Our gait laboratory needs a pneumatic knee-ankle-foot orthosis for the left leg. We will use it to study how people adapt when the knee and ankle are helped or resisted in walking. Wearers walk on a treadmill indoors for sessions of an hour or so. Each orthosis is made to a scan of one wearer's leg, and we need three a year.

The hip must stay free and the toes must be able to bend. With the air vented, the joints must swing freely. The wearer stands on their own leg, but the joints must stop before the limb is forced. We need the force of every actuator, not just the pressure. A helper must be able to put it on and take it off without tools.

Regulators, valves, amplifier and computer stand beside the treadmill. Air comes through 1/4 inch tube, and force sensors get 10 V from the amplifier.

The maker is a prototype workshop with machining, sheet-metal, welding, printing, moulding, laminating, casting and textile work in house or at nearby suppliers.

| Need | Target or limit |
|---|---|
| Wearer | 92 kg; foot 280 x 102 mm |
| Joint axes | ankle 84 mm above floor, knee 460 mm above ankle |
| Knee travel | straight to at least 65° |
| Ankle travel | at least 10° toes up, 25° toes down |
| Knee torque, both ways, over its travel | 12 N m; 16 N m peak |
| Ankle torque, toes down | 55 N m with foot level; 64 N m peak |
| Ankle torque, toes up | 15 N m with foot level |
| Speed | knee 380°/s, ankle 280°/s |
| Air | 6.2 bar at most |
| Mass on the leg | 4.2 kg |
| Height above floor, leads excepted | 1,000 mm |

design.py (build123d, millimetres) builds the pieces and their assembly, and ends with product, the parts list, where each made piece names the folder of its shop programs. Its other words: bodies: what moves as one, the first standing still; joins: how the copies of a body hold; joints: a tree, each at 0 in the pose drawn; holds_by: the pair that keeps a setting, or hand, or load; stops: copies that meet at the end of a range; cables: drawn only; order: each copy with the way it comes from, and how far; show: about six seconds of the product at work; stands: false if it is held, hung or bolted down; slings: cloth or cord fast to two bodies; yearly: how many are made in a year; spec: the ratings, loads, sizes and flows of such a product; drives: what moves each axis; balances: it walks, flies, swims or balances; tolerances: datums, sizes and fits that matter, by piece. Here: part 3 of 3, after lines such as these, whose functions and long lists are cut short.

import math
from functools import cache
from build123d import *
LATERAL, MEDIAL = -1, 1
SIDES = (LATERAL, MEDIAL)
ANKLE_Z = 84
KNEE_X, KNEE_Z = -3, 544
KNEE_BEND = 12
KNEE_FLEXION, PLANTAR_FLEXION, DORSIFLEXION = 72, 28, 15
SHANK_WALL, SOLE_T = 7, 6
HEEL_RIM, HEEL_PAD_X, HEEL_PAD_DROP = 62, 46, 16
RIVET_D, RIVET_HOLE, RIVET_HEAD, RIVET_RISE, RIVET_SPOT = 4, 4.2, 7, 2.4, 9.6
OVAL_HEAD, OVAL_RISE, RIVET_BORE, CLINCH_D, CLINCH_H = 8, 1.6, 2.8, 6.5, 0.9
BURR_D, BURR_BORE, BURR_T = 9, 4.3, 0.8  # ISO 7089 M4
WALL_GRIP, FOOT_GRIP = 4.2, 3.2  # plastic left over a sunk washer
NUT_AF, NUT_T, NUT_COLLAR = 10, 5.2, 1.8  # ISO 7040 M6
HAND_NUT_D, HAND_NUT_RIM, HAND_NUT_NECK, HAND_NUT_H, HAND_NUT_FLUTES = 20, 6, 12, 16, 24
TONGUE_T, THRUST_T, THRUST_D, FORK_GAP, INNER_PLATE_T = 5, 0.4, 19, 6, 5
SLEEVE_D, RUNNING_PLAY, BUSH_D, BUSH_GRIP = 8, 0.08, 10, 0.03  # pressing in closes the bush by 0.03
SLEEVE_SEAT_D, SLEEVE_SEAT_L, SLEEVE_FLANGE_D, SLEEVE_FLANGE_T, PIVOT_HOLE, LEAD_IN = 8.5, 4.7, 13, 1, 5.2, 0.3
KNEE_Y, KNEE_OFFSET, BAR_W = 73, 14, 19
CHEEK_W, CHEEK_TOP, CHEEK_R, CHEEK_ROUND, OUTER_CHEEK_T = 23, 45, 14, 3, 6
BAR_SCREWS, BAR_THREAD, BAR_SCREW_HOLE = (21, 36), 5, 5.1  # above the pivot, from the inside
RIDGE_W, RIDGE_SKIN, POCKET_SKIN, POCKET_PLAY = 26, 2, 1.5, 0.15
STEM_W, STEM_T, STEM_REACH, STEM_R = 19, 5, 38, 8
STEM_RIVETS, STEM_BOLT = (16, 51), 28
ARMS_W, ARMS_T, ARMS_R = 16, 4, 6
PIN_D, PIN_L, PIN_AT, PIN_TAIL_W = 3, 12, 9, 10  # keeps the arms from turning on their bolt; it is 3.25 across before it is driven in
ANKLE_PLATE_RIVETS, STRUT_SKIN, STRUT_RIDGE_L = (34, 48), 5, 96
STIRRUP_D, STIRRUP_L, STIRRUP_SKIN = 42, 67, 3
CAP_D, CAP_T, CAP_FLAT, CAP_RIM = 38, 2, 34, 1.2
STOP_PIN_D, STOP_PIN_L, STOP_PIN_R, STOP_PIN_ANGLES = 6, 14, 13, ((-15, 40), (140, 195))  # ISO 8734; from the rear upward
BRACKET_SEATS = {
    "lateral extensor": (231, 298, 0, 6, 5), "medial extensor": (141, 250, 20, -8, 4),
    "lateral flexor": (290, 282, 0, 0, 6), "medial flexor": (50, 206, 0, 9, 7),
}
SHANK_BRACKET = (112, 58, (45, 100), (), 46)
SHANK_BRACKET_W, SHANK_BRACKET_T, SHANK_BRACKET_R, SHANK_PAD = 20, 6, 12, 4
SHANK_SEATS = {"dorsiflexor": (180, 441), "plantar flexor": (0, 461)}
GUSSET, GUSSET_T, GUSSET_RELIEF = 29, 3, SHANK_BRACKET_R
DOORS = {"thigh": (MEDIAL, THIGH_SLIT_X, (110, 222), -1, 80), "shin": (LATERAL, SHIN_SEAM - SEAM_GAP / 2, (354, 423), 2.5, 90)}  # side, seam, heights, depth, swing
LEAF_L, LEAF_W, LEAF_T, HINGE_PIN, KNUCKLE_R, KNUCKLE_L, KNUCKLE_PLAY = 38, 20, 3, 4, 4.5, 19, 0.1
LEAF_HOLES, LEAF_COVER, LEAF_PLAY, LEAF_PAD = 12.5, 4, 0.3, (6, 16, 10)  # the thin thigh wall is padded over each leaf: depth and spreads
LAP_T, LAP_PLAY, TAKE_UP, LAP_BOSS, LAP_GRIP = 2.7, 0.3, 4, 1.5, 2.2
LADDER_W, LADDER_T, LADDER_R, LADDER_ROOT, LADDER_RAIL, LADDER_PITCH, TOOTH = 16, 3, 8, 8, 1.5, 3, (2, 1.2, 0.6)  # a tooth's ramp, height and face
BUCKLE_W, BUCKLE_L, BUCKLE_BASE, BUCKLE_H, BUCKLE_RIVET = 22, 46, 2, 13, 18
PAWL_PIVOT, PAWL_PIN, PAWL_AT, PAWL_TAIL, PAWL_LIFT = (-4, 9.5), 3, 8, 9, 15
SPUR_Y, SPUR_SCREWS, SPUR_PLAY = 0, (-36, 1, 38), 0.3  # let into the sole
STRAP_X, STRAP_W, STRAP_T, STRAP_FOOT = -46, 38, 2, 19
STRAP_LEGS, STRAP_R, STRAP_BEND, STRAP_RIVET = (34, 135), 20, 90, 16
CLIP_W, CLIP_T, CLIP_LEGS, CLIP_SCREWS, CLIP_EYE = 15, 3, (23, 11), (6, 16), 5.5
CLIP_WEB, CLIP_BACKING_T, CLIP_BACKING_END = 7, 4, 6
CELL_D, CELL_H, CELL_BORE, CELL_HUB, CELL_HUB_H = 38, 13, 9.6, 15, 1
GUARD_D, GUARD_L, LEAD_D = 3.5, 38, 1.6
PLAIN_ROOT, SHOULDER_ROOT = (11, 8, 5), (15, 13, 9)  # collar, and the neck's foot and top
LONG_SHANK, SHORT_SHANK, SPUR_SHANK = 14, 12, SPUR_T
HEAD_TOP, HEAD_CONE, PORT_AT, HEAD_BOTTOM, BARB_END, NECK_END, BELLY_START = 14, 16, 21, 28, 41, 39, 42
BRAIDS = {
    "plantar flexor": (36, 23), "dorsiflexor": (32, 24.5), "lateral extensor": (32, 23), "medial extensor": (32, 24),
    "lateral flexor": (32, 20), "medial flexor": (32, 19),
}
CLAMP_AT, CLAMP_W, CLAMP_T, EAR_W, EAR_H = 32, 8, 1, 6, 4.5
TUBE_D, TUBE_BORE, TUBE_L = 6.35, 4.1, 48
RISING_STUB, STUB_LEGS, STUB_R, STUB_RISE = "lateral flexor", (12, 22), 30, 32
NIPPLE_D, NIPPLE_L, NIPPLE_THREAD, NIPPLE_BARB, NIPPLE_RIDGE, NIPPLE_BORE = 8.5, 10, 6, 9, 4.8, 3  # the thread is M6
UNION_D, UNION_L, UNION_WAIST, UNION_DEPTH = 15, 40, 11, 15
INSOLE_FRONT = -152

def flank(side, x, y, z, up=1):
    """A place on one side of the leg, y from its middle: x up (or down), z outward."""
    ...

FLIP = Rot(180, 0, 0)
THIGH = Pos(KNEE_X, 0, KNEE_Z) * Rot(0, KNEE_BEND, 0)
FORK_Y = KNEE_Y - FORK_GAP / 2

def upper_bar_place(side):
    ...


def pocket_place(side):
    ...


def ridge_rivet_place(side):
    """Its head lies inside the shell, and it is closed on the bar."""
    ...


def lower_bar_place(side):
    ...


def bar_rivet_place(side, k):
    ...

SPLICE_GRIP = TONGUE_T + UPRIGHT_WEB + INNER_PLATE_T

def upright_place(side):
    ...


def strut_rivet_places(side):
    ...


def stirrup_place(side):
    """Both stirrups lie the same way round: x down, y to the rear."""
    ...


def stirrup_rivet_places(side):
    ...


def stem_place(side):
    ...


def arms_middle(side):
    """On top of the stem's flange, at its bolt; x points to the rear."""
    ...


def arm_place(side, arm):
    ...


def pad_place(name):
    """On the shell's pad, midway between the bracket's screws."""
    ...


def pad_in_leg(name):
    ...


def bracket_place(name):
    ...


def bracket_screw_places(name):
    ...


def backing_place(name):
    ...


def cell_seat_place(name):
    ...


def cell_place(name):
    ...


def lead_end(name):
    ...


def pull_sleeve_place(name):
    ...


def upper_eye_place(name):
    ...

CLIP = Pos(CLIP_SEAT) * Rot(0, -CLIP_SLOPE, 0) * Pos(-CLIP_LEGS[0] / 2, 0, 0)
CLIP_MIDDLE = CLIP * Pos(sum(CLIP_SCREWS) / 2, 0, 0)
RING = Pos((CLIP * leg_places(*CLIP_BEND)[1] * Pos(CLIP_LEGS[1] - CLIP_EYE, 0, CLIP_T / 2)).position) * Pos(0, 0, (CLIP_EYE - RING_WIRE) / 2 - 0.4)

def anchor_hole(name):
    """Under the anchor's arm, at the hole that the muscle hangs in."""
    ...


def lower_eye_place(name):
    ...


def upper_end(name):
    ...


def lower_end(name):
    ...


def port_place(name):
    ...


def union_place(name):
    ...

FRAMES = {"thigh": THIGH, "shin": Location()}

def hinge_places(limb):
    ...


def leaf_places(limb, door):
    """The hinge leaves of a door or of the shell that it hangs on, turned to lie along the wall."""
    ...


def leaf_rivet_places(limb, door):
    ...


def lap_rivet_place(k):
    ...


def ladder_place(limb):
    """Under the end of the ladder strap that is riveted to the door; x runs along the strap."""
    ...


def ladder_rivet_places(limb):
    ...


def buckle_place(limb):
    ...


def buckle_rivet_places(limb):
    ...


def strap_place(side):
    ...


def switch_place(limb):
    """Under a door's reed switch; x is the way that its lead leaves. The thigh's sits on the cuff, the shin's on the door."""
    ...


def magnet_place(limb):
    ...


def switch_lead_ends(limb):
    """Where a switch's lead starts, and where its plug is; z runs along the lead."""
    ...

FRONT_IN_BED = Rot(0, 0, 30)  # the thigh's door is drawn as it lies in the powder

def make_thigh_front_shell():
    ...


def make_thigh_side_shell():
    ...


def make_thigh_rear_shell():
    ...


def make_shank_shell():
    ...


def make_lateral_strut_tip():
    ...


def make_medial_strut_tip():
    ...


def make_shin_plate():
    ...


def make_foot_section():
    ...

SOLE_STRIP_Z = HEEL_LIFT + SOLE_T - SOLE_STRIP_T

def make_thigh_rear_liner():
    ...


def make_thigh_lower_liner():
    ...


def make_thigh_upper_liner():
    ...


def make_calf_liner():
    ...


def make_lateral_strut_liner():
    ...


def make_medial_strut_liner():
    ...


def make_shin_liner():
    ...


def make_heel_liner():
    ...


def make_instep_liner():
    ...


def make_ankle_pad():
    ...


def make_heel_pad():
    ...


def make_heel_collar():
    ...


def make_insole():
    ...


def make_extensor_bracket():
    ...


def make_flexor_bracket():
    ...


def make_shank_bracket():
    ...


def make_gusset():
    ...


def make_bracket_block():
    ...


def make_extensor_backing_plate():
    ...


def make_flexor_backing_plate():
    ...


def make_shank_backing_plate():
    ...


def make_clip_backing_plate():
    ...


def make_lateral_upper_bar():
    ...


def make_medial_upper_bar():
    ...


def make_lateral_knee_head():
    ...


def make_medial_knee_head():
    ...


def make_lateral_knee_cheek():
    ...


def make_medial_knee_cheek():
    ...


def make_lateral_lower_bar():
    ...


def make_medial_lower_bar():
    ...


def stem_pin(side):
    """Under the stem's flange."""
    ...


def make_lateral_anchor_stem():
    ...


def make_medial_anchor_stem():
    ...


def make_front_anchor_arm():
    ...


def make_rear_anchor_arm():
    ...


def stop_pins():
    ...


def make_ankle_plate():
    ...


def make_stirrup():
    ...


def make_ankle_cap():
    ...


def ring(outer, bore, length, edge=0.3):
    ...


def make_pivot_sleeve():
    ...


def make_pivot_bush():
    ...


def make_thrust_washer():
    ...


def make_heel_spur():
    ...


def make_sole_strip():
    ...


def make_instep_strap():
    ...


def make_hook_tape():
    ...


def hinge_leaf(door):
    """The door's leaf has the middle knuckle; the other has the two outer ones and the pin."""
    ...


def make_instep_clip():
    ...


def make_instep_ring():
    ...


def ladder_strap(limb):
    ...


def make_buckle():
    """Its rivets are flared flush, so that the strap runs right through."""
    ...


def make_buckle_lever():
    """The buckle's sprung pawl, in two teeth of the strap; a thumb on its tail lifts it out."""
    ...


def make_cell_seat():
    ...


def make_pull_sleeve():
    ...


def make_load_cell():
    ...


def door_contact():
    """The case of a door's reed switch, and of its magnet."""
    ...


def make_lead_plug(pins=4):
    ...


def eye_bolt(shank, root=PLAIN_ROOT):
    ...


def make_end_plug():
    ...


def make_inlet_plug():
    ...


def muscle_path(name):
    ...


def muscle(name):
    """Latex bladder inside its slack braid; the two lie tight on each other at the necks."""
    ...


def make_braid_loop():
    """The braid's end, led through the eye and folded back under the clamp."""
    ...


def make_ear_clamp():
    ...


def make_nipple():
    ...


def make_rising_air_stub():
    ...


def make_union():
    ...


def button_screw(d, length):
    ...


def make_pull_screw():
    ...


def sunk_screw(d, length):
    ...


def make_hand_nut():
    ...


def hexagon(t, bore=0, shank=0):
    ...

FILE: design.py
@cache
def rivet(grip):
    with BuildPart() as part:
        with BuildSketch(Plane.XZ):
            with BuildLine():
                head, dome = RIVET_HEAD / 2, (RIVET_HEAD ** 2 / 4 + RIVET_RISE ** 2) / (2 * RIVET_RISE)
                Polyline((head, 0), (RIVET_D / 2, 0), (RIVET_D / 2, -grip), (head, -grip))
                RadiusArc((head, -grip), (0, -grip - RIVET_RISE), dome)
                Line((0, -grip - RIVET_RISE), (0, RIVET_RISE))
                RadiusArc((0, RIVET_RISE), (head, 0), dome)
            make_face()
        revolve(axis=Axis.Z)
    return part.part


@cache
def tubular_rivet(grip, flared=False):
    """As set: its hollow end is rolled over, or flared into a countersink."""
    head, shank, bore, clinch = OVAL_HEAD / 2, RIVET_D / 2, RIVET_BORE / 2, CLINCH_D / 2
    if flared:
        end = [(shank, clinch - shank - grip), (clinch, -grip), (clinch - 0.9, -grip), (bore, 1 - grip)]
    else:
        end = [(shank, -grip), (clinch, -grip), (clinch - 0.4, -grip - CLINCH_H), (shank, -grip - CLINCH_H), (bore, -grip)]
    with BuildPart() as part:
        with BuildSketch(Plane.XZ):
            with BuildLine():
                Polyline((head, 0), (shank, 0), *end, (bore, 1.5 - grip), (0, 1.5 - grip), (0, OVAL_RISE))
                RadiusArc((0, OVAL_RISE), (head, 0), (head ** 2 + OVAL_RISE ** 2) / (2 * OVAL_RISE))
            make_face()
        revolve(axis=Axis.Z)
    return part.part


# ---------------------------------------------------------------- where the repeated pieces go

KNEE_MUSCLES, ANKLE_MUSCLES = list(BRACKET_SEATS), list(SHANK_SEATS)
ALL_MUSCLES = KNEE_MUSCLES + ANKLE_MUSCLES
EXTENSORS, FLEXORS = KNEE_MUSCLES[:2], KNEE_MUSCLES[2:]
ENDS = [upper_end(name) for name in ALL_MUSCLES] + [lower_end(name) for name in ALL_MUSCLES]
PIVOTS = [flank(side, KNEE_X, FORK_Y, KNEE_Z) for side in SIDES] + [upright_place(side) * Pos(0, 0, INNER_PLATE_T) for side in SIDES]
END_PLAY = FORK_GAP - TONGUE_T - 2 * THRUST_T
THRUST_AT = (END_PLAY / 4, FORK_GAP - THRUST_T - END_PLAY / 4)
BUCKLES = [FRAMES[limb] * buckle_place(limb) for limb in DOORS]
# Semi-tubular rivets: grip, how the end is closed, places
RIVETS = {
    "Tab rivet": (LEAF_COVER + LEAF_T, "flared", [FRAMES[limb] * place for limb in DOORS for door in (False, True) for place in leaf_rivet_places(limb, door)]),
    "Strap rivet": (STRAP_T + FOOT_GRIP + BURR_T, "washer", [strap_place(side) * Pos(STRAP_RIVET, 0, STRAP_T) for side in SIDES]),
    "Buckle rivet": (WALL_GRIP + BUCKLE_BASE, "flared", [FRAMES[limb] * place * Pos(0, 0, -WALL_GRIP) * FLIP for limb in DOORS for place in buckle_rivet_places(limb)]),
    "Ladder rivet": (LADDER_T + WALL_GRIP + BURR_T, "washer", [place * Pos(0, 0, LADDER_T) for place in ladder_rivet_places("shin")]),
    "Lap rivet": (LADDER_T + LAP_GRIP + BURR_T, "washer", [THIGH * place * Pos(0, 0, LADDER_T) for place in ladder_rivet_places("thigh")]),
    "Spare rivet": (LAP_GRIP + BURR_T, "washer", [THIGH * lap_rivet_place(1)]),
    "Ridge rivet": (POCKET_SKIN + FORK_GAP, "rolled", [THIGH * ridge_rivet_place(side) for side in SIDES]),
    "Bar rivet": (TONGUE_T + WALL_GRIP + BURR_T, "washer", [bar_rivet_place(side, 0) for side in SIDES]),
    "Splice rivet": (SPLICE_GRIP, "flared", [bar_rivet_place(side, 1) for side in SIDES]),
    "Strut rivet": (STRUT_SKIN + INNER_PLATE_T, "flared", [place for side in SIDES for place in strut_rivet_places(side)]),
    "Stirrup rivet": (STIRRUP_SKIN + TONGUE_T, "rolled", [place for side in SIDES for place in stirrup_rivet_places(side)]),
}
BURRS = {f"{name}-{n}": place * Pos(0, 0, -grip) for name, (grip, end, places) in RIVETS.items() for n, place in enumerate(places, 1) if end == "washer"}
PULL_TOP = CELL_H + CELL_HUB_H

if __name__ == "__main__":
    extensor_bracket, flexor_bracket, shank_bracket = make_extensor_bracket(), make_flexor_bracket(), make_shank_bracket()
    extensor_backing, flexor_backing, shank_backing = make_extensor_backing_plate(), make_flexor_backing_plate(), make_shank_backing_plate()
    gusset, block, front_arm, rear_arm = make_gusset(), make_bracket_block(), make_front_anchor_arm(), make_rear_anchor_arm()
    ankle_plate, stirrup, cap = make_ankle_plate(), make_stirrup(), make_ankle_cap()
    shell_leaf, door_leaf, buckle, buckle_lever = hinge_leaf(False), hinge_leaf(True), make_buckle(), make_buckle_lever()
    sleeve, bush, washer = make_pivot_sleeve(), make_pivot_bush(), make_thrust_washer()
    cell_seat, cell, pull_sleeve, pull_screw = make_cell_seat(), make_load_cell(), make_pull_sleeve(), make_pull_screw()
    lead_plug, switch_plug, contact = make_lead_plug(), make_lead_plug(2), door_contact()
    long_eye, short_eye = eye_bolt(LONG_SHANK), eye_bolt(SHORT_SHANK, SHOULDER_ROOT)
    inlet_plug, end_plug, loop, clamp = make_inlet_plug(), make_end_plug(), make_braid_loop(), make_ear_clamp()
    nipple, air_stub, union = make_nipple(), ring(TUBE_D, TUBE_BORE, TUBE_L, 0), make_union()
    m4x14, m4x16, m5x12, m5x25 = button_screw(4, 14), button_screw(4, 16), button_screw(5, 12), button_screw(5, 25)
    spur_screw, bar_screw, anchor_bolt, nut = sunk_screw(4, 12), sunk_screw(BAR_THREAD, 16), hexagon(4, shank=20), hexagon(NUT_T, 6)
    spring_pin, stop_pin, burr = ring(PIN_D, PIN_D / 2, PIN_L), ring(STOP_PIN_D, 0, STOP_PIN_L, 0.4), ring(BURR_D, BURR_BORE, BURR_T, 0)
    rivets = {name: tubular_rivet(grip, end == "flared") for name, (grip, end, _) in RIVETS.items()}
    assembly = Compound(children=[
        THIGH * FRONT_IN_BED.inverse() * make_thigh_front_shell(),  # Thigh front shell-1
        THIGH * make_thigh_rear_shell(),  # Thigh rear shell-1
        THIGH * make_thigh_side_shell(),  # Thigh side shell-1
        Location() * make_shank_shell(),  # Shank shell-1
        Location() * make_lateral_strut_tip(),  # Lateral strut tip-1
        Location() * make_medial_strut_tip(),  # Medial strut tip-1
        Location() * make_shin_plate(),  # Shin plate-1
        Location() * make_foot_section(),  # Foot section-1
        THIGH * make_thigh_rear_liner(),  # Thigh rear liner-1
        THIGH * make_thigh_lower_liner(),  # Thigh lower liner-1
        THIGH * make_thigh_upper_liner(),  # Thigh upper liner-1
        Location() * make_calf_liner(),  # Calf liner-1
        Location() * make_lateral_strut_liner(),  # Lateral strut liner-1
        Location() * make_medial_strut_liner(),  # Medial strut liner-1
        Location() * make_shin_liner(),  # Shin liner-1
        upright_place(LATERAL) * FLIP * make_ankle_pad(),  # Ankle pad-1
        Location() * make_heel_liner(),  # Heel liner-1
        Location() * make_instep_liner(),  # Instep liner-1
        Pos(0, 0, HEEL_RIM) * make_heel_pad(),  # Heel pad-1
        Location() * make_heel_collar(),  # Heel collar-1
        Pos(INSOLE_FRONT, 0, SOLE_T) * make_insole(),  # Insole-1
        *[bracket_place(name) * extensor_bracket for name in EXTENSORS],  # Extensor bracket
        *[bracket_place(name) * flexor_bracket for name in FLEXORS],  # Flexor bracket
        *[bracket_place(name) * shank_bracket for name in ANKLE_MUSCLES],  # Shank bracket
        *[backing_place(name) * extensor_backing for name in EXTENSORS],  # Extensor backing plate
        *[backing_place(name) * flexor_backing for name in FLEXORS],  # Flexor backing plate
        *[backing_place(name) * shank_backing for name in ANKLE_MUSCLES],  # Shank backing plate
        *[bracket_place(name) * Pos(SHANK_BRACKET[0] - SHANK_BRACKET_T, -GUSSET_T / 2, SHANK_BRACKET_T) * Rot(-90, 0, 180) * gusset for name in ANKLE_MUSCLES],  # Gusset
        *[pad_place(name) * block for name in ANKLE_MUSCLES],  # Bracket block
        *[place * m4x16 for name in KNEE_MUSCLES for place in bracket_screw_places(name)],  # Nylon-patch thigh bracket screw
        *[place * m5x25 for name in ANKLE_MUSCLES for place in bracket_screw_places(name)],  # Nylon-patch shank bracket screw
        THIGH * upper_bar_place(LATERAL) * make_lateral_upper_bar(),  # Lateral upper bar-1
        THIGH * upper_bar_place(MEDIAL) * make_medial_upper_bar(),  # Medial upper bar-1
        THIGH * flank(LATERAL, 0, FORK_Y + FORK_GAP, 0) * Rot(0, 0, -90) * make_lateral_knee_head(),  # Lateral knee head-1
        THIGH * flank(MEDIAL, 0, FORK_Y + FORK_GAP, 0) * Rot(0, 0, -90) * make_medial_knee_head(),  # Medial knee head-1
        THIGH * flank(LATERAL, 0, FORK_Y - INNER_PLATE_T, 0) * Rot(0, 0, -90) * make_lateral_knee_cheek(),  # Lateral knee cheek-1
        THIGH * flank(MEDIAL, 0, FORK_Y - INNER_PLATE_T, 0) * Rot(0, 0, -90) * make_medial_knee_cheek(),  # Medial knee cheek-1
        *[THIGH * flank(side, -KNEE_OFFSET, FORK_Y - INNER_PLATE_T, up) * FLIP * bar_screw for side in SIDES for up in BAR_SCREWS],  # Thread-locked bar screw
        lower_bar_place(LATERAL) * make_lateral_lower_bar(),  # Lateral lower bar-1
        lower_bar_place(MEDIAL) * make_medial_lower_bar(),  # Medial lower bar-1
        *[place * Pos(0, 0, FORK_GAP + OUTER_CHEEK_T) * m5x12 for place in PIVOTS[:2]],  # Thread-locked knee screw
        stem_place(LATERAL) * make_lateral_anchor_stem(),  # Lateral anchor stem-1
        stem_place(MEDIAL) * make_medial_anchor_stem(),  # Medial anchor stem-1
        *[arm_place(side, "front") * front_arm for side in SIDES],  # Front anchor arm
        *[arm_place(side, "rear") * rear_arm for side in SIDES],  # Rear anchor arm
        *[stem_place(side) * Pos(along, 0, STEM_T) * rivet(STEM_T + TONGUE_T) for side in SIDES for along in STEM_RIVETS],  # Stem rivet
        *[arms_middle(side) * Pos(0, 0, ARMS_T) * anchor_bolt for side in SIDES],  # Anchor bolt
        *[arms_middle(side) * Pos(0, 0, -STEM_T - ARMS_T) * FLIP * nut for side in SIDES],  # Anchor nut
        *[stem_place(side) * stem_pin(side) * Pos(0, 0, (STEM_T - PIN_L) / 2) * spring_pin for side in SIDES],  # Anchor spring pin
        *[upright_place(side) * ankle_plate for side in SIDES],  # Ankle plate
        *[upright_place(side) * Pos(x, y) * stop_pin for side in SIDES for x, y in stop_pins()],  # Stop pin
        *[stirrup_place(side) * stirrup for side in SIDES],  # Stirrup
        *[place * Pos(0, 0, FORK_GAP) * cap for place in PIVOTS[2:]],  # Ankle cap
        *[place * Pos(0, 0, FORK_GAP + CAP_T) * m5x12 for place in PIVOTS[2:]],  # Thread-locked ankle screw
        *[place * Pos(0, 0, -INNER_PLATE_T) * sleeve for place in PIVOTS],  # Pivot sleeve
        *[place * Pos(0, 0, (FORK_GAP - TONGUE_T) / 2) * bush for place in PIVOTS],  # Pivot bush
        *[place * Pos(0, 0, z) * washer for place in PIVOTS for z in THRUST_AT],  # Thrust washer
        Pos(0, SPUR_Y, 0) * make_heel_spur(),  # Heel spur-1
        Pos(SPUR_SCREWS[1], SPUR_Y, SOLE_STRIP_Z) * make_sole_strip(),  # Sole strip-1
        *[Pos(x, SPUR_Y, 0) * FLIP * spur_screw for x in SPUR_SCREWS],  # Nylon-patch spur screw
        strap_place(LATERAL) * make_instep_strap(),  # Instep strap-1
        strap_place(MEDIAL) * Pos(STRAP_RIVET, 0, 0) * make_hook_tape(),  # Hook tape-1
        CLIP * make_instep_clip(),  # Instep clip-1
        RING * make_instep_ring(),  # Instep ring-1
        CLIP_MIDDLE * Pos(0, 0, -CLIP_WEB - CLIP_BACKING_T) * make_clip_backing_plate(),  # Clip backing plate-1
        *[CLIP * Pos(along, 0, CLIP_T) * m4x14 for along in CLIP_SCREWS],  # Nylon-patch clip screw
        *[FRAMES[limb] * place * shell_leaf for limb in DOORS for place in leaf_places(limb, False)],  # Shell hinge leaf
        *[FRAMES[limb] * place * door_leaf for limb in DOORS for place in leaf_places(limb, True)],  # Door hinge leaf
        THIGH * ladder_place("thigh") * ladder_strap("thigh"),  # Thigh ladder strap-1
        ladder_place("shin") * ladder_strap("shin"),  # Shin ladder strap-1
        *[place * buckle for place in BUCKLES],  # Buckle
        *[place * buckle_lever for place in BUCKLES],  # Buckle lever
        *[place * rivets["Tab rivet"] for place in RIVETS["Tab rivet"][2]],  # Tab rivet
        *[place * rivets["Strap rivet"] for place in RIVETS["Strap rivet"][2]],  # Strap rivet
        *[place * rivets["Buckle rivet"] for place in RIVETS["Buckle rivet"][2]],  # Buckle rivet
        *[place * rivets["Ladder rivet"] for place in RIVETS["Ladder rivet"][2]],  # Ladder rivet
        *[place * rivets["Lap rivet"] for place in RIVETS["Lap rivet"][2]],  # Lap rivet
        *[place * rivets["Spare rivet"] for place in RIVETS["Spare rivet"][2]],  # Spare rivet
        *[place * rivets["Ridge rivet"] for place in RIVETS["Ridge rivet"][2]],  # Ridge rivet
        *[place * rivets["Bar rivet"] for place in RIVETS["Bar rivet"][2]],  # Bar rivet
        *[place * rivets["Splice rivet"] for place in RIVETS["Splice rivet"][2]],  # Splice rivet
        *[place * rivets["Strut rivet"] for place in RIVETS["Strut rivet"][2]],  # Strut rivet
        *[place * rivets["Stirrup rivet"] for place in RIVETS["Stirrup rivet"][2]],  # Stirrup rivet
        *[place * burr for place in BURRS.values()],  # Rivet washer
        *[cell_seat_place(name) * cell_seat for name in ALL_MUSCLES],  # Cell seat
        *[cell_place(name) * cell for name in ALL_MUSCLES],  # Load cell
        *[lead_end(name) * lead_plug for name in ALL_MUSCLES],  # Lead plug
        *[FRAMES[limb] * switch_place(limb) * contact for limb in DOORS],  # Door switch
        *[FRAMES[limb] * magnet_place(limb) * contact for limb in DOORS],  # Door magnet
        *[switch_lead_ends(limb)[1] * switch_plug for limb in DOORS],  # Switch plug

        *[pull_sleeve_place(name) * pull_sleeve for name in ALL_MUSCLES],  # Pull sleeve
        *[cell_place(name) * Pos(0, 0, PULL_TOP) * pull_screw for name in ALL_MUSCLES],  # Thread-locked pull screw
        *[upper_eye_place(name) * long_eye for name in ALL_MUSCLES],  # Upper eye bolt
        *[lower_eye_place(name) * short_eye for name in KNEE_MUSCLES],  # Lower eye bolt
        lower_eye_place("plantar flexor") * eye_bolt(SPUR_SHANK),  # Spur eye bolt-1
        anchor_hole(KNEE_MUSCLES[0]) * FLIP * make_hand_nut(),  # Hand nut-1
        *[anchor_hole(name) * FLIP * nut for name in KNEE_MUSCLES[1:]],  # Eye nut
        Location() * muscle("lateral extensor"),  # Lateral extensor muscle-1
        Location() * muscle("medial extensor"),  # Medial extensor muscle-1
        Location() * muscle("lateral flexor"),  # Lateral flexor muscle-1
        Location() * muscle("medial flexor"),  # Medial flexor muscle-1
        Location() * muscle("dorsiflexor"),  # Dorsiflexor muscle-1
        Location() * muscle("plantar flexor"),  # Plantar flexor muscle-1
        *[end * inlet_plug for end in ENDS[:6]],  # Inlet plug
        *[end * end_plug for end in ENDS[6:]],  # End plug
        *[end * loop for end in ENDS],  # Braid loop
        *[end * Pos(0, 0, -CLAMP_AT) * clamp for end in ENDS],  # Ear clamp
        *[port_place(name) * nipple for name in ALL_MUSCLES],  # Nipple
        *[port_place(name) * Pos(0, 0, NIPPLE_L) * air_stub for name in ALL_MUSCLES if name != RISING_STUB],  # Air stub
        port_place(RISING_STUB) * Pos(0, 0, NIPPLE_L) * make_rising_air_stub(),  # Rising air stub-1
        *[union_place(name) * union for name in ALL_MUSCLES],  # Union
    ])


# ---------------------------------------------------------------- the product

def copies(name, *numbers):
    return [f"{name}-{n}" for n in numbers or (1,)]


def each(names, *numbers):
    return [copy for name in names for copy in copies(name, *numbers)]


def spot(place, x=0, y=0, z=0):
    return [round(v, 2) for v in (place * Pos(x, y, z)).position]


def way(place, x=0, y=0, z=1):
    return [round(v, 4) for v in (place * Pos(x, y, z)).position - place.position]


def put(copy, direction, travel=30):
    return {"put": [copy] if isinstance(copy, str) else copy, "from": list(direction), "travel": travel}


def made(name, material, finish, **more):
    return {name: {"folder": name.lower().replace(" ", "_"), "material": material, "finish": finish, **more}}


def muscle_piece(name):
    return name.capitalize() + " muscle"


def side_name(side):
    return "Lateral" if side == LATERAL else "Medial"


def male(d, pitch, start, end):
    return [{"male": True, "d": d, "pitch": pitch, "from": [0, 0, start], "to": [0, 0, end]}]


STAINLESS, HARD_STAINLESS, ALLOY_STEEL, HARD_ALUMINIUM = "stainless steel 304", "stainless steel 420", "alloy steel 42CrMo4", "aluminium 7075-T6"
CARBON, PALE = "#2b2d2c plastic", "#e6e0c4 foam"
LASHING_RING = "welded triangle lashing ring 3.5 x 24 on its clip"
RATCHET = "aluminium ratchet buckle with sprung pawl on a 3 mm steel pin, and 16 x 3 ladder strap"
BUTT_HINGE = "extruded aluminium butt hinge 38 x 40 x 3 with a 4 mm steel pin, holed to order"
DOOR_CONTACT = "reed switch with lead, closed by its magnet, in two cases 28 x 7 x 7, lets go at 13 mm"
PIECES = {}
for title in ("Thigh front shell", "Thigh rear shell", "Thigh side shell", "Shank shell", "Lateral strut tip", "Medial strut tip", "Shin plate"):
    PIECES |= made(title, "PA12", CARBON)
PIECES |= made("Foot section", "PA12", "#1c1d22 plastic")
for title in ("Thigh rear liner", "Thigh lower liner", "Thigh upper liner", "Calf liner", "Lateral strut liner", "Medial strut liner", "Shin liner", "Ankle pad", "Heel liner", "Instep liner"):
    PIECES |= made(title, "foam", PALE)
PIECES |= made("Insole", "foam", "#f2f0e6 foam") | made("Heel pad", "foam", "#e8cfb8 foam") | made("Heel collar", "foam", "#e8cfb8 foam")
for title in ("Clip backing plate", "Sole strip"):
    PIECES |= made(title, STAINLESS, "stainless steel")
# What the muscles pull on is hardened. At full pressure: 520 MPa in the extensor bracket, 360 in the flexor bracket, 410 in the arms,
# 360 in a stem with both of its muscles pulling, 270 in the spur. The shells then carry 15 to 22 MPa, with the doors on their tenons
for title in ("Extensor bracket", "Flexor bracket", "Lateral anchor stem", "Medial anchor stem", "Front anchor arm", "Rear anchor arm", "Heel spur"):
    PIECES |= made(title, HARD_STAINLESS, "stainless steel")
# 360 MPa at each step, too much for a stainless steel that can be welded here: hardened as one weldment and nickel-plated
for title in ("Shank bracket", "Gusset"):
    PIECES |= made(title, ALLOY_STEEL, "nickel")
for title in ("Lateral lower bar", "Medial lower bar", "Lateral upper bar", "Medial upper bar", "Lateral knee head", "Medial knee head", "Lateral knee cheek", "Medial knee cheek",
              "Ankle plate", "Stirrup", "Extensor backing plate", "Flexor backing plate", "Shank backing plate", "Ankle cap", "Pull sleeve"):
    PIECES |= made(title, HARD_ALUMINIUM, "aluminium")
PIECES |= made("Pivot sleeve", "stainless steel 303", "stainless steel")
for title in ("Bracket block", "End plug"):
    PIECES |= made(title, "acetal (POM)", "black plastic")
PIECES |= made("Inlet plug", "aluminium 6061-T6", "black anodised aluminium")
PIECES |= made("Pivot bush", "phosphor bronze", "bronze") | made("Thrust washer", "phosphor bronze", "bronze") | made("Cell seat", "aluminium 6061-T6", "aluminium")
PIECES |= made("Instep strap", "fabric", "black fabric") | made("Hook tape", "fabric", "black fabric")
for title, standard in {  # liquid thread lock would crack the shells, so screws that pass through them have a dry patch
    "Nylon-patch thigh bracket screw": "ISO7380 M4x16", "Nylon-patch shank bracket screw": "ISO7380 M5x25", "Nylon-patch clip screw": "ISO7380 M4x14", "Nylon-patch spur screw": "ISO10642 M4x12",
    "Thread-locked knee screw": "ISO7380 M5x12", "Thread-locked ankle screw": "ISO7380 M5x12", "Thread-locked bar screw": "ISO10642 M5x16", "Thread-locked pull screw": "ISO7045 M6x12",
    "Anchor bolt": "ISO4017 M6x20", "Anchor nut": "ISO7040 M6", "Eye nut": "ISO7040 M6", "Stem rivet": "RIVET 4x10", "Rivet washer": "ISO7089 M4",
}.items():
    PIECES[title] = {"bought": standard, "finish": "stainless steel"}
for title, (grip, _, _) in RIVETS.items():
    PIECES[title] = {"bought": f"semi-tubular rivet DIN 6791, 4 x {2 * round(grip / 2 + 1.1)}", "material": STAINLESS, "finish": "stainless steel", "set": True}
for title in ALL_MUSCLES:
    length = muscle_path(title).length + 2 * (BELLY_START - HEAD_BOTTOM)
    PIECES[muscle_piece(title)] = {"bought": f"latex tube 1/2 x 3/8 in, cut to {length:.0f} mm, in polyester braid that expands to {BRAIDS[title][0]} mm", "material": "rubber NR", "finish": "#222226 fabric", "grams": round(0.07 * length)}
PIECES |= {
    "Load cell": {"bought": "through-hole compression load cell 38 mm, 4.4 kN, 350 ohm bridge, 10 V", "material": STAINLESS, "finish": "stainless steel", "grams": 94},
    "Lead plug": {"bought": "keyed 4-pin cable plug, 7 mm, 1 A", "material": "PA6", "finish": "#e4e2d4 plastic", "grams": 2},
    "Switch plug": {"bought": "keyed 2-pin cable plug, 7 mm, 1 A", "material": "PA6", "finish": "#e4e2d4 plastic", "grams": 2},
    "Door switch": {"bought": DOOR_CONTACT, "material": "PA6", "finish": "black plastic", "grams": 3},
    "Door magnet": {"bought": DOOR_CONTACT, "material": "PA6", "finish": "black plastic", "grams": 3},
    "Upper eye bolt": {"bought": "forged eye bolt M6 x 14, grade 8, 17 mm eye, with thread lock", "material": ALLOY_STEEL, "finish": "zinc steel", "threads": male(6, 1, 0, LONG_SHANK)},
    "Lower eye bolt": {"bought": "forged shoulder eye bolt M6 x 12, grade 8, 17 mm eye", "material": ALLOY_STEEL, "finish": "zinc steel", "threads": male(6, 1, 0, SHORT_SHANK)},
    "Spur eye bolt": {"bought": "forged eye bolt M6, grade 8, 17 mm eye, shank cut to 6, with thread lock", "material": ALLOY_STEEL, "finish": "zinc steel", "threads": male(6, 1, 0, SPUR_SHANK)},
    "Hand nut": {"bought": "tall knurled nut M6, 20 x 16, with nylon locking insert", "material": HARD_ALUMINIUM, "finish": "aluminium", "threads": [male(6, 1, 0, HAND_NUT_H)[0] | {"male": False}]},
    "Stop pin": {"bought": "hardened dowel pin ISO 8734 6 m6 x 14, C1, 50 HRC", "material": HARD_STAINLESS, "finish": "stainless steel"},
    "Anchor spring pin": {"bought": "coiled spring pin ISO 8750 3 x 12", "material": "stainless spring steel 301", "finish": "stainless steel"},
    "Instep clip": {"bought": LASHING_RING, "material": "stainless steel 316", "finish": "stainless steel"},
    "Instep ring": {"bought": LASHING_RING, "material": "stainless steel 316", "finish": "stainless steel"},
    "Braid loop": {"bought": "expandable polyester braid 3/4 in, the folded end", "material": "fabric", "finish": "#222226 fabric", "grams": 2},
    "Ear clamp": {"bought": "two-ear clamp 20-23", "material": "mild steel S235", "finish": "zinc steel"},
    "Nipple": {"bought": "barbed nipple M6 with sealing ring, for 1/4 in tube", "material": "PA6", "finish": "#e9e4c0 plastic", "threads": male(6, 1, 0, -NIPPLE_THREAD)},
    "Air stub": {"bought": "polyurethane air tube 1/4 in, 10 bar, cut to 48 mm", "material": "TPU", "finish": "#eeeeda plastic"},
    "Rising air stub": {"bought": "polyurethane air tube 1/4 in, 10 bar, cut to 51 mm", "material": "TPU", "finish": "#eeeeda plastic"},
    "Union": {"bought": "push-in union 1/4 in, 10 bar", "material": "acetal (POM)", "finish": "#e4e2d4 plastic", "grams": 7},
    "Thigh ladder strap": {"bought": RATCHET, "material": "PA6", "finish": "black plastic"},
    "Shin ladder strap": {"bought": RATCHET, "material": "PA6", "finish": "black plastic"},
    "Buckle": {"bought": RATCHET, "material": "aluminium 6061-T6", "finish": "black anodised aluminium"},
    "Buckle lever": {"bought": RATCHET, "material": "aluminium 6061-T6", "finish": "black anodised aluminium"},
    "Shell hinge leaf": {"bought": BUTT_HINGE, "material": "aluminium 6061-T6", "finish": "black anodised aluminium"},
    "Door hinge leaf": {"bought": BUTT_HINGE, "material": "aluminium 6061-T6", "finish": "black anodised aluminium"},
}

STUBS = copies("Air stub", 1, 2, 3, 4, 5)
STUBS.insert(ALL_MUSCLES.index(RISING_STUB), "Rising air stub-1")
UPPER_FITTINGS = ("Cell seat", "Load cell", "Pull sleeve", "Thread-locked pull screw", "Upper eye bolt", "Inlet plug", "Braid loop", "Ear clamp", "Nipple", "Union", "Lead plug")
RIVET_WASHERS = {copy: f"Rivet washer-{n}" for n, copy in enumerate(BURRS, 1)}


def hanging(*numbers):
    """Muscles, with all that they hang from."""
    return [*each(UPPER_FITTINGS, *numbers), *[STUBS[n - 1] for n in numbers], *each(muscle_piece(ALL_MUSCLES[n - 1]) for n in numbers)]


def with_washers(*rivets):
    return [*rivets, *map(RIVET_WASHERS.get, rivets)]


THIGH_DOOR = [
    *each(("Thigh front shell", "Thigh lower liner", "Thigh upper liner", "Thigh ladder strap")), *each(("Extensor bracket", "Extensor backing plate", "Door hinge leaf"), 1, 2),
    *copies("Nylon-patch thigh bracket screw", 1, 2, 3, 4), *copies("Tab rivet", 3, 4), *with_washers("Lap rivet-1", "Spare rivet-1"), *hanging(1, 2), "Door magnet-1",
]
SHIN_DOOR = [
    *each(("Shin plate", "Shin liner", "Shin ladder strap", "Shank bracket", "Shank backing plate", "Gusset", "Bracket block")), *copies("Door hinge leaf", 3, 4),
    *copies("Nylon-patch shank bracket screw", 1, 2), *copies("Tab rivet", 7, 8), *with_washers("Ladder rivet-1", "Ladder rivet-2"), *hanging(5), "Door switch-2", "Switch plug-2",
]
SHANK_BODY = [
    *each(("Shank shell", "Lateral strut tip", "Medial strut tip", "Calf liner", "Lateral strut liner", "Medial strut liner", "Ankle pad")),
    *each(("Lateral lower bar", "Medial lower bar", "Lateral anchor stem", "Medial anchor stem")), *copies("Eye nut", 1, 2, 3),
    *each(("Front anchor arm", "Rear anchor arm", "Anchor bolt", "Anchor nut", "Anchor spring pin", "Ankle plate", "Ankle cap", "Thread-locked ankle screw", "Pivot bush", "Splice rivet"), 1, 2),
    *each(("Stem rivet", "Strut rivet"), 1, 2, 3, 4), *each(("Lower eye bolt", "End plug"), 2, 3, 4), *each(("Shank bracket", "Shank backing plate", "Gusset", "Bracket block", "Buckle"), 2),
    *each(("Pivot sleeve", "Nylon-patch shank bracket screw", "Shell hinge leaf", "Buckle rivet"), 3, 4), *copies("Thrust washer", 5, 6, 7, 8), *copies("Tab rivet", 5, 6), *copies("Stop pin", *range(1, 9)),
    *with_washers("Bar rivet-1", "Bar rivet-2"), *each(("Braid loop", "Ear clamp"), 8, 9, 10), *hanging(6), "Door magnet-2",
]
OUTER_EYE = ["Lower eye bolt-1", "End plug-1", "Braid loop-7", "Ear clamp-7"]
FOOT_BODY = [
    *each(("Foot section", "Heel liner", "Instep liner", "Heel pad", "Heel collar", "Insole", "Heel spur", "Sole strip", "Instep strap", "Hook tape", "Instep clip", "Instep ring", "Clip backing plate")),
    *each(("Stirrup", "Nylon-patch clip screw"), 1, 2), *copies("Nylon-patch spur screw", 1, 2, 3), *copies("Stirrup rivet", 1, 2, 3, 4), *copies("Pivot bush", 3, 4),
    *with_washers("Strap rivet-1", "Strap rivet-2"), "Spur eye bolt-1", *copies("End plug", 5, 6), *each(("Braid loop", "Ear clamp"), 11, 12),
]
LOWER_EYES = [*copies("Lower eye bolt", 1, 2, 3, 4), "Instep ring-1", "Spur eye bolt-1"]

JOINS = [[f"{liner}-1", f"{shell}-1", "glue"] for liner, shell in (
    ("Thigh lower liner", "Thigh front shell"), ("Thigh upper liner", "Thigh front shell"), ("Thigh rear liner", "Thigh side shell"), ("Thigh rear liner", "Thigh rear shell"),
    ("Calf liner", "Shank shell"), ("Lateral strut liner", "Shank shell"), ("Medial strut liner", "Shank shell"), ("Shin liner", "Shin plate"), ("Ankle pad", "Ankle plate"),
    ("Heel liner", "Foot section"), ("Instep liner", "Foot section"), ("Insole", "Foot section"), ("Heel pad", "Foot section"), ("Heel collar", "Foot section"),
    ("Instep strap", "Foot section"), ("Hook tape", "Foot section"),
    ("Thigh side shell", "Thigh rear shell"), ("Lateral upper bar", "Thigh side shell"), ("Medial upper bar", "Thigh rear shell"))]
JOINS += [["Door switch-1", "Thigh side shell-1", "glue"], ["Door magnet-1", "Thigh front shell-1", "glue"], ["Door switch-2", "Shin plate-1", "glue"], ["Door magnet-2", "Shank shell-1", "glue"]]
for n, side in enumerate(SIDES, 1):  # bedded in epoxy, then riveted
    tip = f"{side_name(side)} strut tip-1"
    JOINS += [[piece, shell, "glue"] for piece, shell in (
        (f"Ankle plate-{n}", "Shank shell-1"), (f"Ankle plate-{n}", tip), (tip, "Shank shell-1"), (f"{side_name(side)} lower bar-1", "Shank shell-1"), (f"Stirrup-{n}", "Foot section-1"),
        (f"Shell hinge leaf-{n}", "Thigh rear shell-1"), (f"Door hinge leaf-{n}", "Thigh front shell-1"), (f"Shell hinge leaf-{n + 2}", "Shank shell-1"), (f"Door hinge leaf-{n + 2}", "Shin plate-1"))]
    JOINS += [[f"Anchor spring pin-{n}", piece, "press"] for piece in (f"{side_name(side)} anchor stem-1", f"Front anchor arm-{n}", f"Rear anchor arm-{n}")]
    JOINS += [[f"Pivot sleeve-{n}", f"{side_name(side)} knee cheek-1", "press"], [f"Pivot bush-{n}", f"{side_name(side)} lower bar-1", "press"], [f"Pivot bush-{n + 2}", f"Stirrup-{n}", "press"]]
    JOINS += [[piece, f"Ankle plate-{n}", "press"] for piece in (f"Pivot sleeve-{n + 2}", *copies("Stop pin", *range(4 * n - 3, 4 * n + 1)))]
    JOINS += [[f"Gusset-{n}", f"Shank bracket-{n}", "weld"]]  # TIG
for n, title in enumerate(ALL_MUSCLES, 1):
    hose = muscle_piece(title) + "-1"
    JOINS += [[STUBS[n - 1], f"Nipple-{n}", "press"], [f"Union-{n}", STUBS[n - 1], "press"]]  # held by a barb and by the union's collet
    for end, plug, eye in ((n, f"Inlet plug-{n}", f"Upper eye bolt-{n}"), (n + 6, f"End plug-{n}", LOWER_EYES[n - 1])):
        JOINS += [[f"Ear clamp-{end}", f"Braid loop-{end}", "crimp"], [f"Braid loop-{end}", plug, "crimp"], [f"Braid loop-{end}", hose, "crimp"], [hose, plug, "crimp"], [f"Braid loop-{end}", eye, "linked"]]


def rivet_steps(name, *numbers):
    steps = []
    for n, copy in zip(numbers, copies(name, *numbers)):
        place = RIVETS[name][2][n - 1]
        steps += [put(copy, way(place), 15)] + ([put(RIVET_WASHERS[copy], way(place, z=-1), 10)] if copy in RIVET_WASHERS else [])
    return steps


def pivot_steps(group, n, side, plate, leaf, pins, closing):
    """A hinge is stacked on the bench, along its axis, on the sleeve in its inner plate."""
    out, back = (0, side, 0), (0, -side, 0)
    stack = [put(f"Thrust washer-{2 * n - 1}", out), put(f"@{group} leaf", out), put(f"Thrust washer-{2 * n}", out)]
    return [
        {"group": f"{group} leaf", "steps": [{"put": [leaf]}, put(f"Pivot bush-{n}", out)]},
        {"group": group, "steps": [{"put": [plate]}, put([f"Pivot sleeve-{n}", *pins], back), *stack, *closing]},
    ]


def knee_steps(n, side):
    name, out = side_name(side), (0, side, 0)
    closing = [put(f"{name} upper bar-1", out), put(f"{name} knee head-1", out), put(f"Thread-locked knee screw-{n}", out), put(copies("Thread-locked bar screw", 2 * n - 1, 2 * n), (0, -side, 0))]
    return pivot_steps(f"{name} knee", n, side, f"{name} knee cheek-1", f"{name} lower bar-1", [], closing)


def ankle_steps(n, side):
    closing = [put(f"Ankle cap-{n}", (0, side, 0)), put(f"Thread-locked ankle screw-{n}", (0, side, 0))]
    return pivot_steps(f"{side_name(side)} ankle", n + 2, side, f"Ankle plate-{n}", f"Stirrup-{n}", copies("Stop pin", *range(4 * n - 3, 4 * n + 1)), closing)


def bracket_steps(name):
    out, n = way(pad_in_leg(name)), ALL_MUSCLES.index(name) + 1
    kind, k = ("Shank", n - 4) if name in SHANK_SEATS else ("Extensor", n) if name in EXTENSORS else ("Flexor", n - 2)
    steps = [{"put": [f"{kind} backing plate-{k}"], "path": [[round(-25 * v, 2) for v in out], way(THIGH, z=150) if name in KNEE_MUSCLES else [0, 0, 120]]}]
    if name in SHANK_SEATS:
        return steps + [put(f"Bracket block-{k}", out), put(f"@{name} bracket", out), put(copies("Nylon-patch shank bracket screw", 2 * k - 1, 2 * k), out)]
    return steps + [put(f"{kind} bracket-{k}", out), put(copies("Nylon-patch thigh bracket screw", 2 * n - 1, 2 * n), out)]


def closure_step(n, limb):
    return put([f"Buckle-{n}", f"Buckle lever-{n}", f"{limb.capitalize()} ladder strap-1"], way(BUCKLES[n - 1]))


def contact_steps(n, limb):
    out = way(FRAMES[limb] * switch_place(limb))
    return [put(f"Door switch-{n}", out, 15), put(f"Door magnet-{n}", out, 15)]


def door_steps(n, limb, door):
    """A door is swung onto its tenons; then its hinges go onto their studs from the inside, and are riveted."""
    hinge = FRAMES[limb] * hinge_places(limb)[0]
    steps = [put(door, way(hinge, 0, 1, 0), 80) | {"turn": {"at": spot(hinge), "axis": way(hinge, 1, 0, 0), "angle": 45}}]
    for k, leaves in enumerate(zip(leaf_places(limb, False), leaf_places(limb, True)), 2 * n - 1):
        inward = sum((Vector(way(FRAMES[limb] * leaf, z=-1)) for leaf in leaves), Vector()).normalized()
        steps.append({"put": [f"Shell hinge leaf-{k}", f"Door hinge leaf-{k}"], "path": [[round(35 * v, 2) for v in inward], way(FRAMES[limb], z=200)]})
    return steps + rivet_steps("Tab rivet", *range(4 * n - 3, 4 * n + 1))


def anchor_steps(n, side):
    up, down = way(arms_middle(side)), way(arms_middle(side), z=-1)
    steps = [put(f"Anchor spring pin-{n}", up, 12), put(f"Front anchor arm-{n}", up, 10), put(f"Rear anchor arm-{n}", down, 6), put(f"Anchor bolt-{n}", up), put(f"Anchor nut-{n}", down, 15)]
    for k in (n, n + 2):
        hole = anchor_hole(KNEE_MUSCLES[k - 1])
        steps += [put(f"Lower eye bolt-{k}", way(hole), 15), put(f"Eye nut-{k - 1}" if k > 1 else "Hand nut-1", way(hole, z=-1), 10)]
    return steps


def cell_steps(n, name):
    up = way(cell_place(name))
    return [put(f"Cell seat-{n}", up), put(f"Pull sleeve-{n}", up), put(f"Upper eye bolt-{n}", [-v for v in up], 15), put(f"Load cell-{n}", up), put(f"Thread-locked pull screw-{n}", up)]


def muscle_steps(n, name):
    top, bottom, port = way(upper_end(name)), way(lower_end(name)), way(port_place(name))
    bench = [{"put": [muscle_piece(name) + "-1"]}, put(f"Inlet plug-{n}", top), put(f"End plug-{n}", bottom), put(f"Ear clamp-{n}", top), put(f"Ear clamp-{n + 6}", bottom)]
    outward = (-1, 0, 0) if name == "dorsiflexor" else (1, 0, 0) if name == "plantar flexor" else (0, LATERAL if "lateral" in name else MEDIAL, 0)
    return [
        {"group": name, "steps": bench}, put(f"@{name}", outward, 50), {"put": [f"Braid loop-{n}"], "in_place": "threaded"}, {"put": [f"Braid loop-{n + 6}"], "in_place": "threaded"},
        put(f"Nipple-{n}", port, 10), put(STUBS[n - 1], port, 15), put(f"Union-{n}", way(union_place(name)), 20), put(f"Lead plug-{n}", way(lead_end(name))),
    ]


UP, DOWN = (0, 0, 1), (0, 0, -1)
ORDER = [
    {"put": ["Foot section-1"]}, put("Sole strip-1", UP, 20), put("Heel spur-1", DOWN), put(copies("Nylon-patch spur screw", 1, 2, 3), DOWN), put("Spur eye bolt-1", UP),
    {"put": ["Clip backing plate-1"], "path": [way(CLIP, z=-20), [90, 0, 0], [0, 0, 70]]},
    put(["Instep clip-1", "Instep ring-1"], way(CLIP)), put(copies("Nylon-patch clip screw", 1, 2), way(CLIP)),
    put("Hook tape-1", (0, MEDIAL, 0)), *rivet_steps("Strap rivet", 2),
]
FRAME, CUFF = [{"put": ["Shank shell-1"]}], [{"put": ["Thigh rear shell-1"]}, put("Thigh side shell-1", way(THIGH, 1, -0.3, 0))]
for n, side in enumerate(SIDES, 1):
    ORDER += ankle_steps(n, side) + knee_steps(n, side)
    FRAME += [{"put": [f"@{side_name(side)} ankle"], "path": [[0, -side * 25, 0], [-120, 0, 0]]}, put(f"{side_name(side)} strut tip-1", (0, side, 0)), *rivet_steps("Strut rivet", 2 * n - 1, 2 * n)]
    CUFF += [put(f"@{side_name(side)} knee", way(THIGH * pocket_place(side), -1, 0, 0), 130), *rivet_steps("Ridge rivet", n)]
ORDER += [{"group": "shank frame", "steps": FRAME}, put("@shank frame", UP, 80), *rivet_steps("Stirrup rivet", 1, 2, 3, 4)]
ORDER += [put("Instep strap-1", (0, LATERAL, 0), 150), *rivet_steps("Strap rivet", 1)]
ORDER += [put("Insole-1", UP, 10), put("Heel liner-1", (-1, 0, 0), 15), put("Instep liner-1", (1, 0, -0.3), 10), put("Heel collar-1", (1, 0, 0)), put("Heel pad-1", UP, 25)]
ORDER += [{"group": "thigh cuff", "steps": CUFF}, put("@thigh cuff", (-1, 0, 0), 120), *rivet_steps("Bar rivet", 1, 2), *rivet_steps("Splice rivet", 1, 2)]
for n, side in enumerate(SIDES, 1):
    ORDER += [put(f"{side_name(side)} anchor stem-1", (0, side, 0)), put(copies("Stem rivet", 2 * n - 1, 2 * n), (0, side, 0))]
ORDER += [*door_steps(2, "shin", "Shin plate-1"), closure_step(2, "shin"), *rivet_steps("Ladder rivet", 1, 2), *rivet_steps("Buckle rivet", 3, 4)]
ORDER += contact_steps(2, "shin")
for n, title in enumerate(ANKLE_MUSCLES, 1):
    ORDER += [{"group": f"{title} bracket", "steps": [{"put": [f"Shank bracket-{n}"]}, put(f"Gusset-{n}", way(bracket_place(title), -1, 0, 1))]}, *bracket_steps(title)]
ORDER += [put("Lateral strut liner-1", (0, MEDIAL, 0), 20), put("Medial strut liner-1", (0, LATERAL, 0), 20), put("Ankle pad-1", (0, MEDIAL, 0), 20)]
ORDER += [put("Calf liner-1", UP, 60), put("Shin liner-1", (1, 0, 0), 20)]
ORDER += [{"group": "thigh door", "steps": [{"put": ["Thigh front shell-1"]}, closure_step(1, "thigh"), *rivet_steps("Lap rivet", 1), *rivet_steps("Spare rivet", 1)]}]
ORDER += door_steps(1, "thigh", "@thigh door") + rivet_steps("Buckle rivet", 1, 2) + contact_steps(1, "thigh")
for title in KNEE_MUSCLES:
    ORDER += bracket_steps(title)
ORDER += [put("Thigh lower liner-1", way(THIGH, 1, 0.3, 0)), put("Thigh upper liner-1", way(THIGH, 1, 0.3, 0)), put("Thigh rear liner-1", way(THIGH, -0.03, 0.13, 1), 230)]
for n, side in enumerate(SIDES, 1):
    ORDER += anchor_steps(n, side)
for n, title in enumerate(ALL_MUSCLES, 1):
    ORDER += cell_steps(n, title)
for n, title in enumerate(ALL_MUSCLES, 1):
    ORDER += muscle_steps(n, title)
ORDER += [put(f"Switch plug-{n}", way(switch_lead_ends(limb)[1])) for n, limb in enumerate(DOORS, 1)]


def hangs_on(name):
    return "thigh door" if name in EXTENSORS else "thigh" if name in FLEXORS else "shin door" if name == "dorsiflexor" else "shank"


def ends_on(name):
    return "outer eye" if name == KNEE_MUSCLES[0] else "shank" if name in KNEE_MUSCLES else "foot"


def lead(name):
    body, cell, start = hangs_on(name), cell_place(name), CELL_D / 2 + GUARD_L
    return {"d": LEAD_D, "finish": "white plastic", "through": [[body, spot(cell, start, 0, CELL_H / 2), way(cell, 1, 0, 0)], [body, spot(lead_end(name)), way(lead_end(name))]]}


def switch_lead(limb):
    body = "thigh" if limb == "thigh" else "shin door"
    return {"d": LEAD_D, "finish": "white plastic", "through": [[body, spot(end), way(end)] for end in switch_lead_ends(limb)]}


def door_joints(n, limb, body):
    hinge, buckle, (x, z) = FRAMES[limb] * hinge_places(limb)[0], BUCKLES[n - 1], PAWL_PIVOT
    return [
        {"name": f"{limb} buckle", "type": "hinge", "on": body, "moves": f"{limb} buckle lever", "at": spot(buckle, x, 0, z), "axis": way(buckle, 0, -1, 0), "range": [0, PAWL_LIFT],
         "holds_by": [f"Buckle lever-{n}", f"Buckle-{n}"]},
        {"name": f"{limb} door", "type": "hinge", "on": body, "moves": f"{limb} door", "at": spot(hinge), "axis": way(hinge, 1, 0, 0), "range": [0, DOORS[limb][-1]],
         "after": {f"{limb} buckle": PAWL_LIFT} | (UNHOOKED if limb == "thigh" else {}), "holds_by": [f"Buckle lever-{n}", f"{limb.capitalize()} ladder strap-1"]},
    ]


UNHOOKED = {"hand nut": 360 * (SHORT_SHANK + 2), "outer eye": SHORT_SHANK + 1}


def release_joints():
    """The outer extensor crosses the thigh door's opening, so its lower eye sits on a knurled nut, and is lifted out by hand."""
    hole = anchor_hole(KNEE_MUSCLES[0])
    return [
        {"name": "outer eye", "type": "slide", "on": "shank", "moves": "outer eye", "at": spot(hole), "axis": way(hole), "range": [0, UNHOOKED["outer eye"]], "comes_out": True,
         "after": {"hand nut": UNHOOKED["hand nut"]}, "holds_by": "hand"},
        {"name": "hand nut", "type": "screw", "on": "outer eye", "moves": "hand nut", "at": spot(hole), "axis": way(hole, z=-1), "pitch": 1, "range": [0, UNHOOKED["hand nut"]], "comes_out": True},
    ]


def pull(n, name):
    """A muscle's hardest pull, on both of its eyes."""
    line = (lower_end(name).position - upper_end(name).position).normalized()
    return [{"on": eye, "newtons": MOST_PULL[name], "way": [round(sign * v, 2) for v in line]} for eye, sign in ((f"Upper eye bolt-{n}", 1), (LOWER_EYES[n - 1], -1))]


AIR_BAR = 6.2
MOST_PULL = {"lateral extensor": 360, "medial extensor": 460, "lateral flexor": 480, "medial flexor": 460, "dorsiflexor": 490, "plantar flexor": 720}  # N, at full pressure and full stretch
product = {
    "name": "Pneumatic knee-ankle-foot orthosis (leg exoskeleton)",
    "yearly": 3,
    "pieces": PIECES,
    "bodies": {
        "thigh": ["Thigh rear shell-1", "Thigh side shell-1"], "shank": SHANK_BODY, "foot": FOOT_BODY,
        "thigh door": THIGH_DOOR, "shin door": SHIN_DOOR, "thigh buckle lever": ["Buckle lever-1"], "shin buckle lever": ["Buckle lever-2"],
        "outer eye": OUTER_EYE, "hand nut": ["Hand nut-1"],
    },
    "joins": JOINS,
    # Knee and ankle swing freely between their stops; air and the wearer move them. To put it on, the muscles are vented, the knee is straight
    # and the outer extensor is unhooked; both doors then open, and the leg is laid in from the front. They are drawn home before air is let in
    "joints": [
        {"name": "knee", "type": "hinge", "on": "thigh", "moves": "shank", "at": [KNEE_X, 0, KNEE_Z], "axis": [0, -1, 0], "range": [-KNEE_BEND, KNEE_FLEXION - KNEE_BEND], "holds_by": "load"},
        {"name": "ankle", "type": "hinge", "on": "shank", "moves": "foot", "at": [0, 0, ANKLE_Z], "axis": [0, -1, 0], "range": [-DORSIFLEXION, PLANTAR_FLEXION], "holds_by": "load"},
        *door_joints(1, "thigh", "thigh"), *door_joints(2, "shin", "shank"), *release_joints(),
    ],
    "tolerances": {
        "Pivot bush": {"general": "ISO 2768-fH", "datums": [[BUSH_D / 2 - 0.6, 0, 0]], "features": [{"at": [(BUSH_D + BUSH_GRIP) / 2, 0, TONGUE_T / 2], "size": "js6"}]},
        "Pivot sleeve": {"general": "ISO 2768-fH", "datums": [[SLEEVE_FLANGE_D / 2 - 1, 0, 0]], "features": [
            {"at": [(SLEEVE_SEAT_D + BUSH_GRIP) / 2, 0, SLEEVE_SEAT_L / 2], "size": "js6"}, {"at": [(SLEEVE_D - RUNNING_PLAY) / 2, 0, INNER_PLATE_T + FORK_GAP / 2], "size": "h7"}]},
    },
    "stops": [
        {"joint": "knee", "at": -KNEE_BEND, "between": ["Lateral lower bar-1", "Lateral upper bar-1"]},
        {"joint": "knee", "at": KNEE_FLEXION - KNEE_BEND, "between": ["Lateral lower bar-1", "Lateral upper bar-1"]},
        {"joint": "ankle", "at": -DORSIFLEXION, "between": ["Stirrup-1", "Stop pin-1"]}, {"joint": "ankle", "at": PLANTAR_FLEXION, "between": ["Stirrup-1", "Stop pin-2"]},
    ],
    "slings": [[muscle_piece(name) + "-1", hangs_on(name), ends_on(name)] for name in ALL_MUSCLES],
    # Of 6.2 bar the bladder takes 1. A muscle pulls 5.2 bar x the area of its braid's widest bore x (3 cos(strand angle)^2 - 1),
    # so it weakens as it shortens, and the lever arm is the gearing. At full pressure:
    #   knee, degrees        0   20   40   60   70      ankle, degrees     15 up  level  28 down
    #   extensors, N m      12   16   17   14   11      plantar flexor, N m   64     56       23
    #   flexors, N m        26   20   13    7    5      dorsiflexor, N m       6     19       49
    # Levers: extensors 33 mm falling to 14, flexors 28 to 18, plantar flexor 94 to 121, dorsiflexor 91 to 104.
    # The knee gives about its rating all through extension, and in flexion to 40 degrees; beyond that the swing carries the shank on.
    "drives": [
        {"joint": "knee", "by": ["Lateral flexor muscle-1", "End plug-3"], "rated": 12, "peak": 16, "speed": 380},
        {"joint": "ankle", "by": ["Plantar flexor muscle-1", "End plug-6"], "rated": 55, "peak": 64, "speed": 280},
    ],
    # Supplies, all off the body: air at 0 to 6.2 bar from eight proportional regulators (four to a joint, 0 to 10 V from the wearer's EMG),
    # one line into the union of each muscle, with its exhaust valve beside it; 10 V at 29 mA for each 350 ohm bridge, from the
    # amplifier that reads it, by the cell's four-core lead and plug. The hand-held stop shuts the air off and vents all six muscles.
    # The two door switches are in series with it, so an open door or a broken lead does the same.
    "cables": [lead(name) for name in ALL_MUSCLES] + [switch_lead(limb) for limb in DOORS],
    "order": ORDER,
    "show": [{"move": {"knee": -KNEE_BEND, "ankle": 0}, "seconds": 0.8}, {"move": {"knee": 5, "ankle": -10}, "seconds": 1}, {"move": {"knee": 30, "ankle": 22}, "seconds": 1.2},
             {"move": {"knee": 55, "ankle": 0}, "seconds": 1}, {"move": {"knee": -8, "ankle": -5}, "seconds": 1.4}, {"move": {"knee": 0, "ankle": 0}, "seconds": 0.6}],
    "stands": False,  # the leg inside holds it up
    "balances": True,  # it is worn, and its wearer walks and balances
    "spec": {
        "grams": 2884 + 6 * 128 + 6 * 94,
        # Each pair is one muscle's pull and acts together: the struts carry it end to end, and the wearer's leg takes the turning
        "loads": [load for n, name in enumerate(ALL_MUSCLES, 1) for load in pull(n, name)],
        "flows": [{"of": "air", "bar": AIR_BAR, "in": spot(union_place(name), z=UNION_L - 2), "out": spot(lower_end(name), z=-BARB_END - 3), "bore": NIPPLE_BORE} for name in ALL_MUSCLES],
    },
}
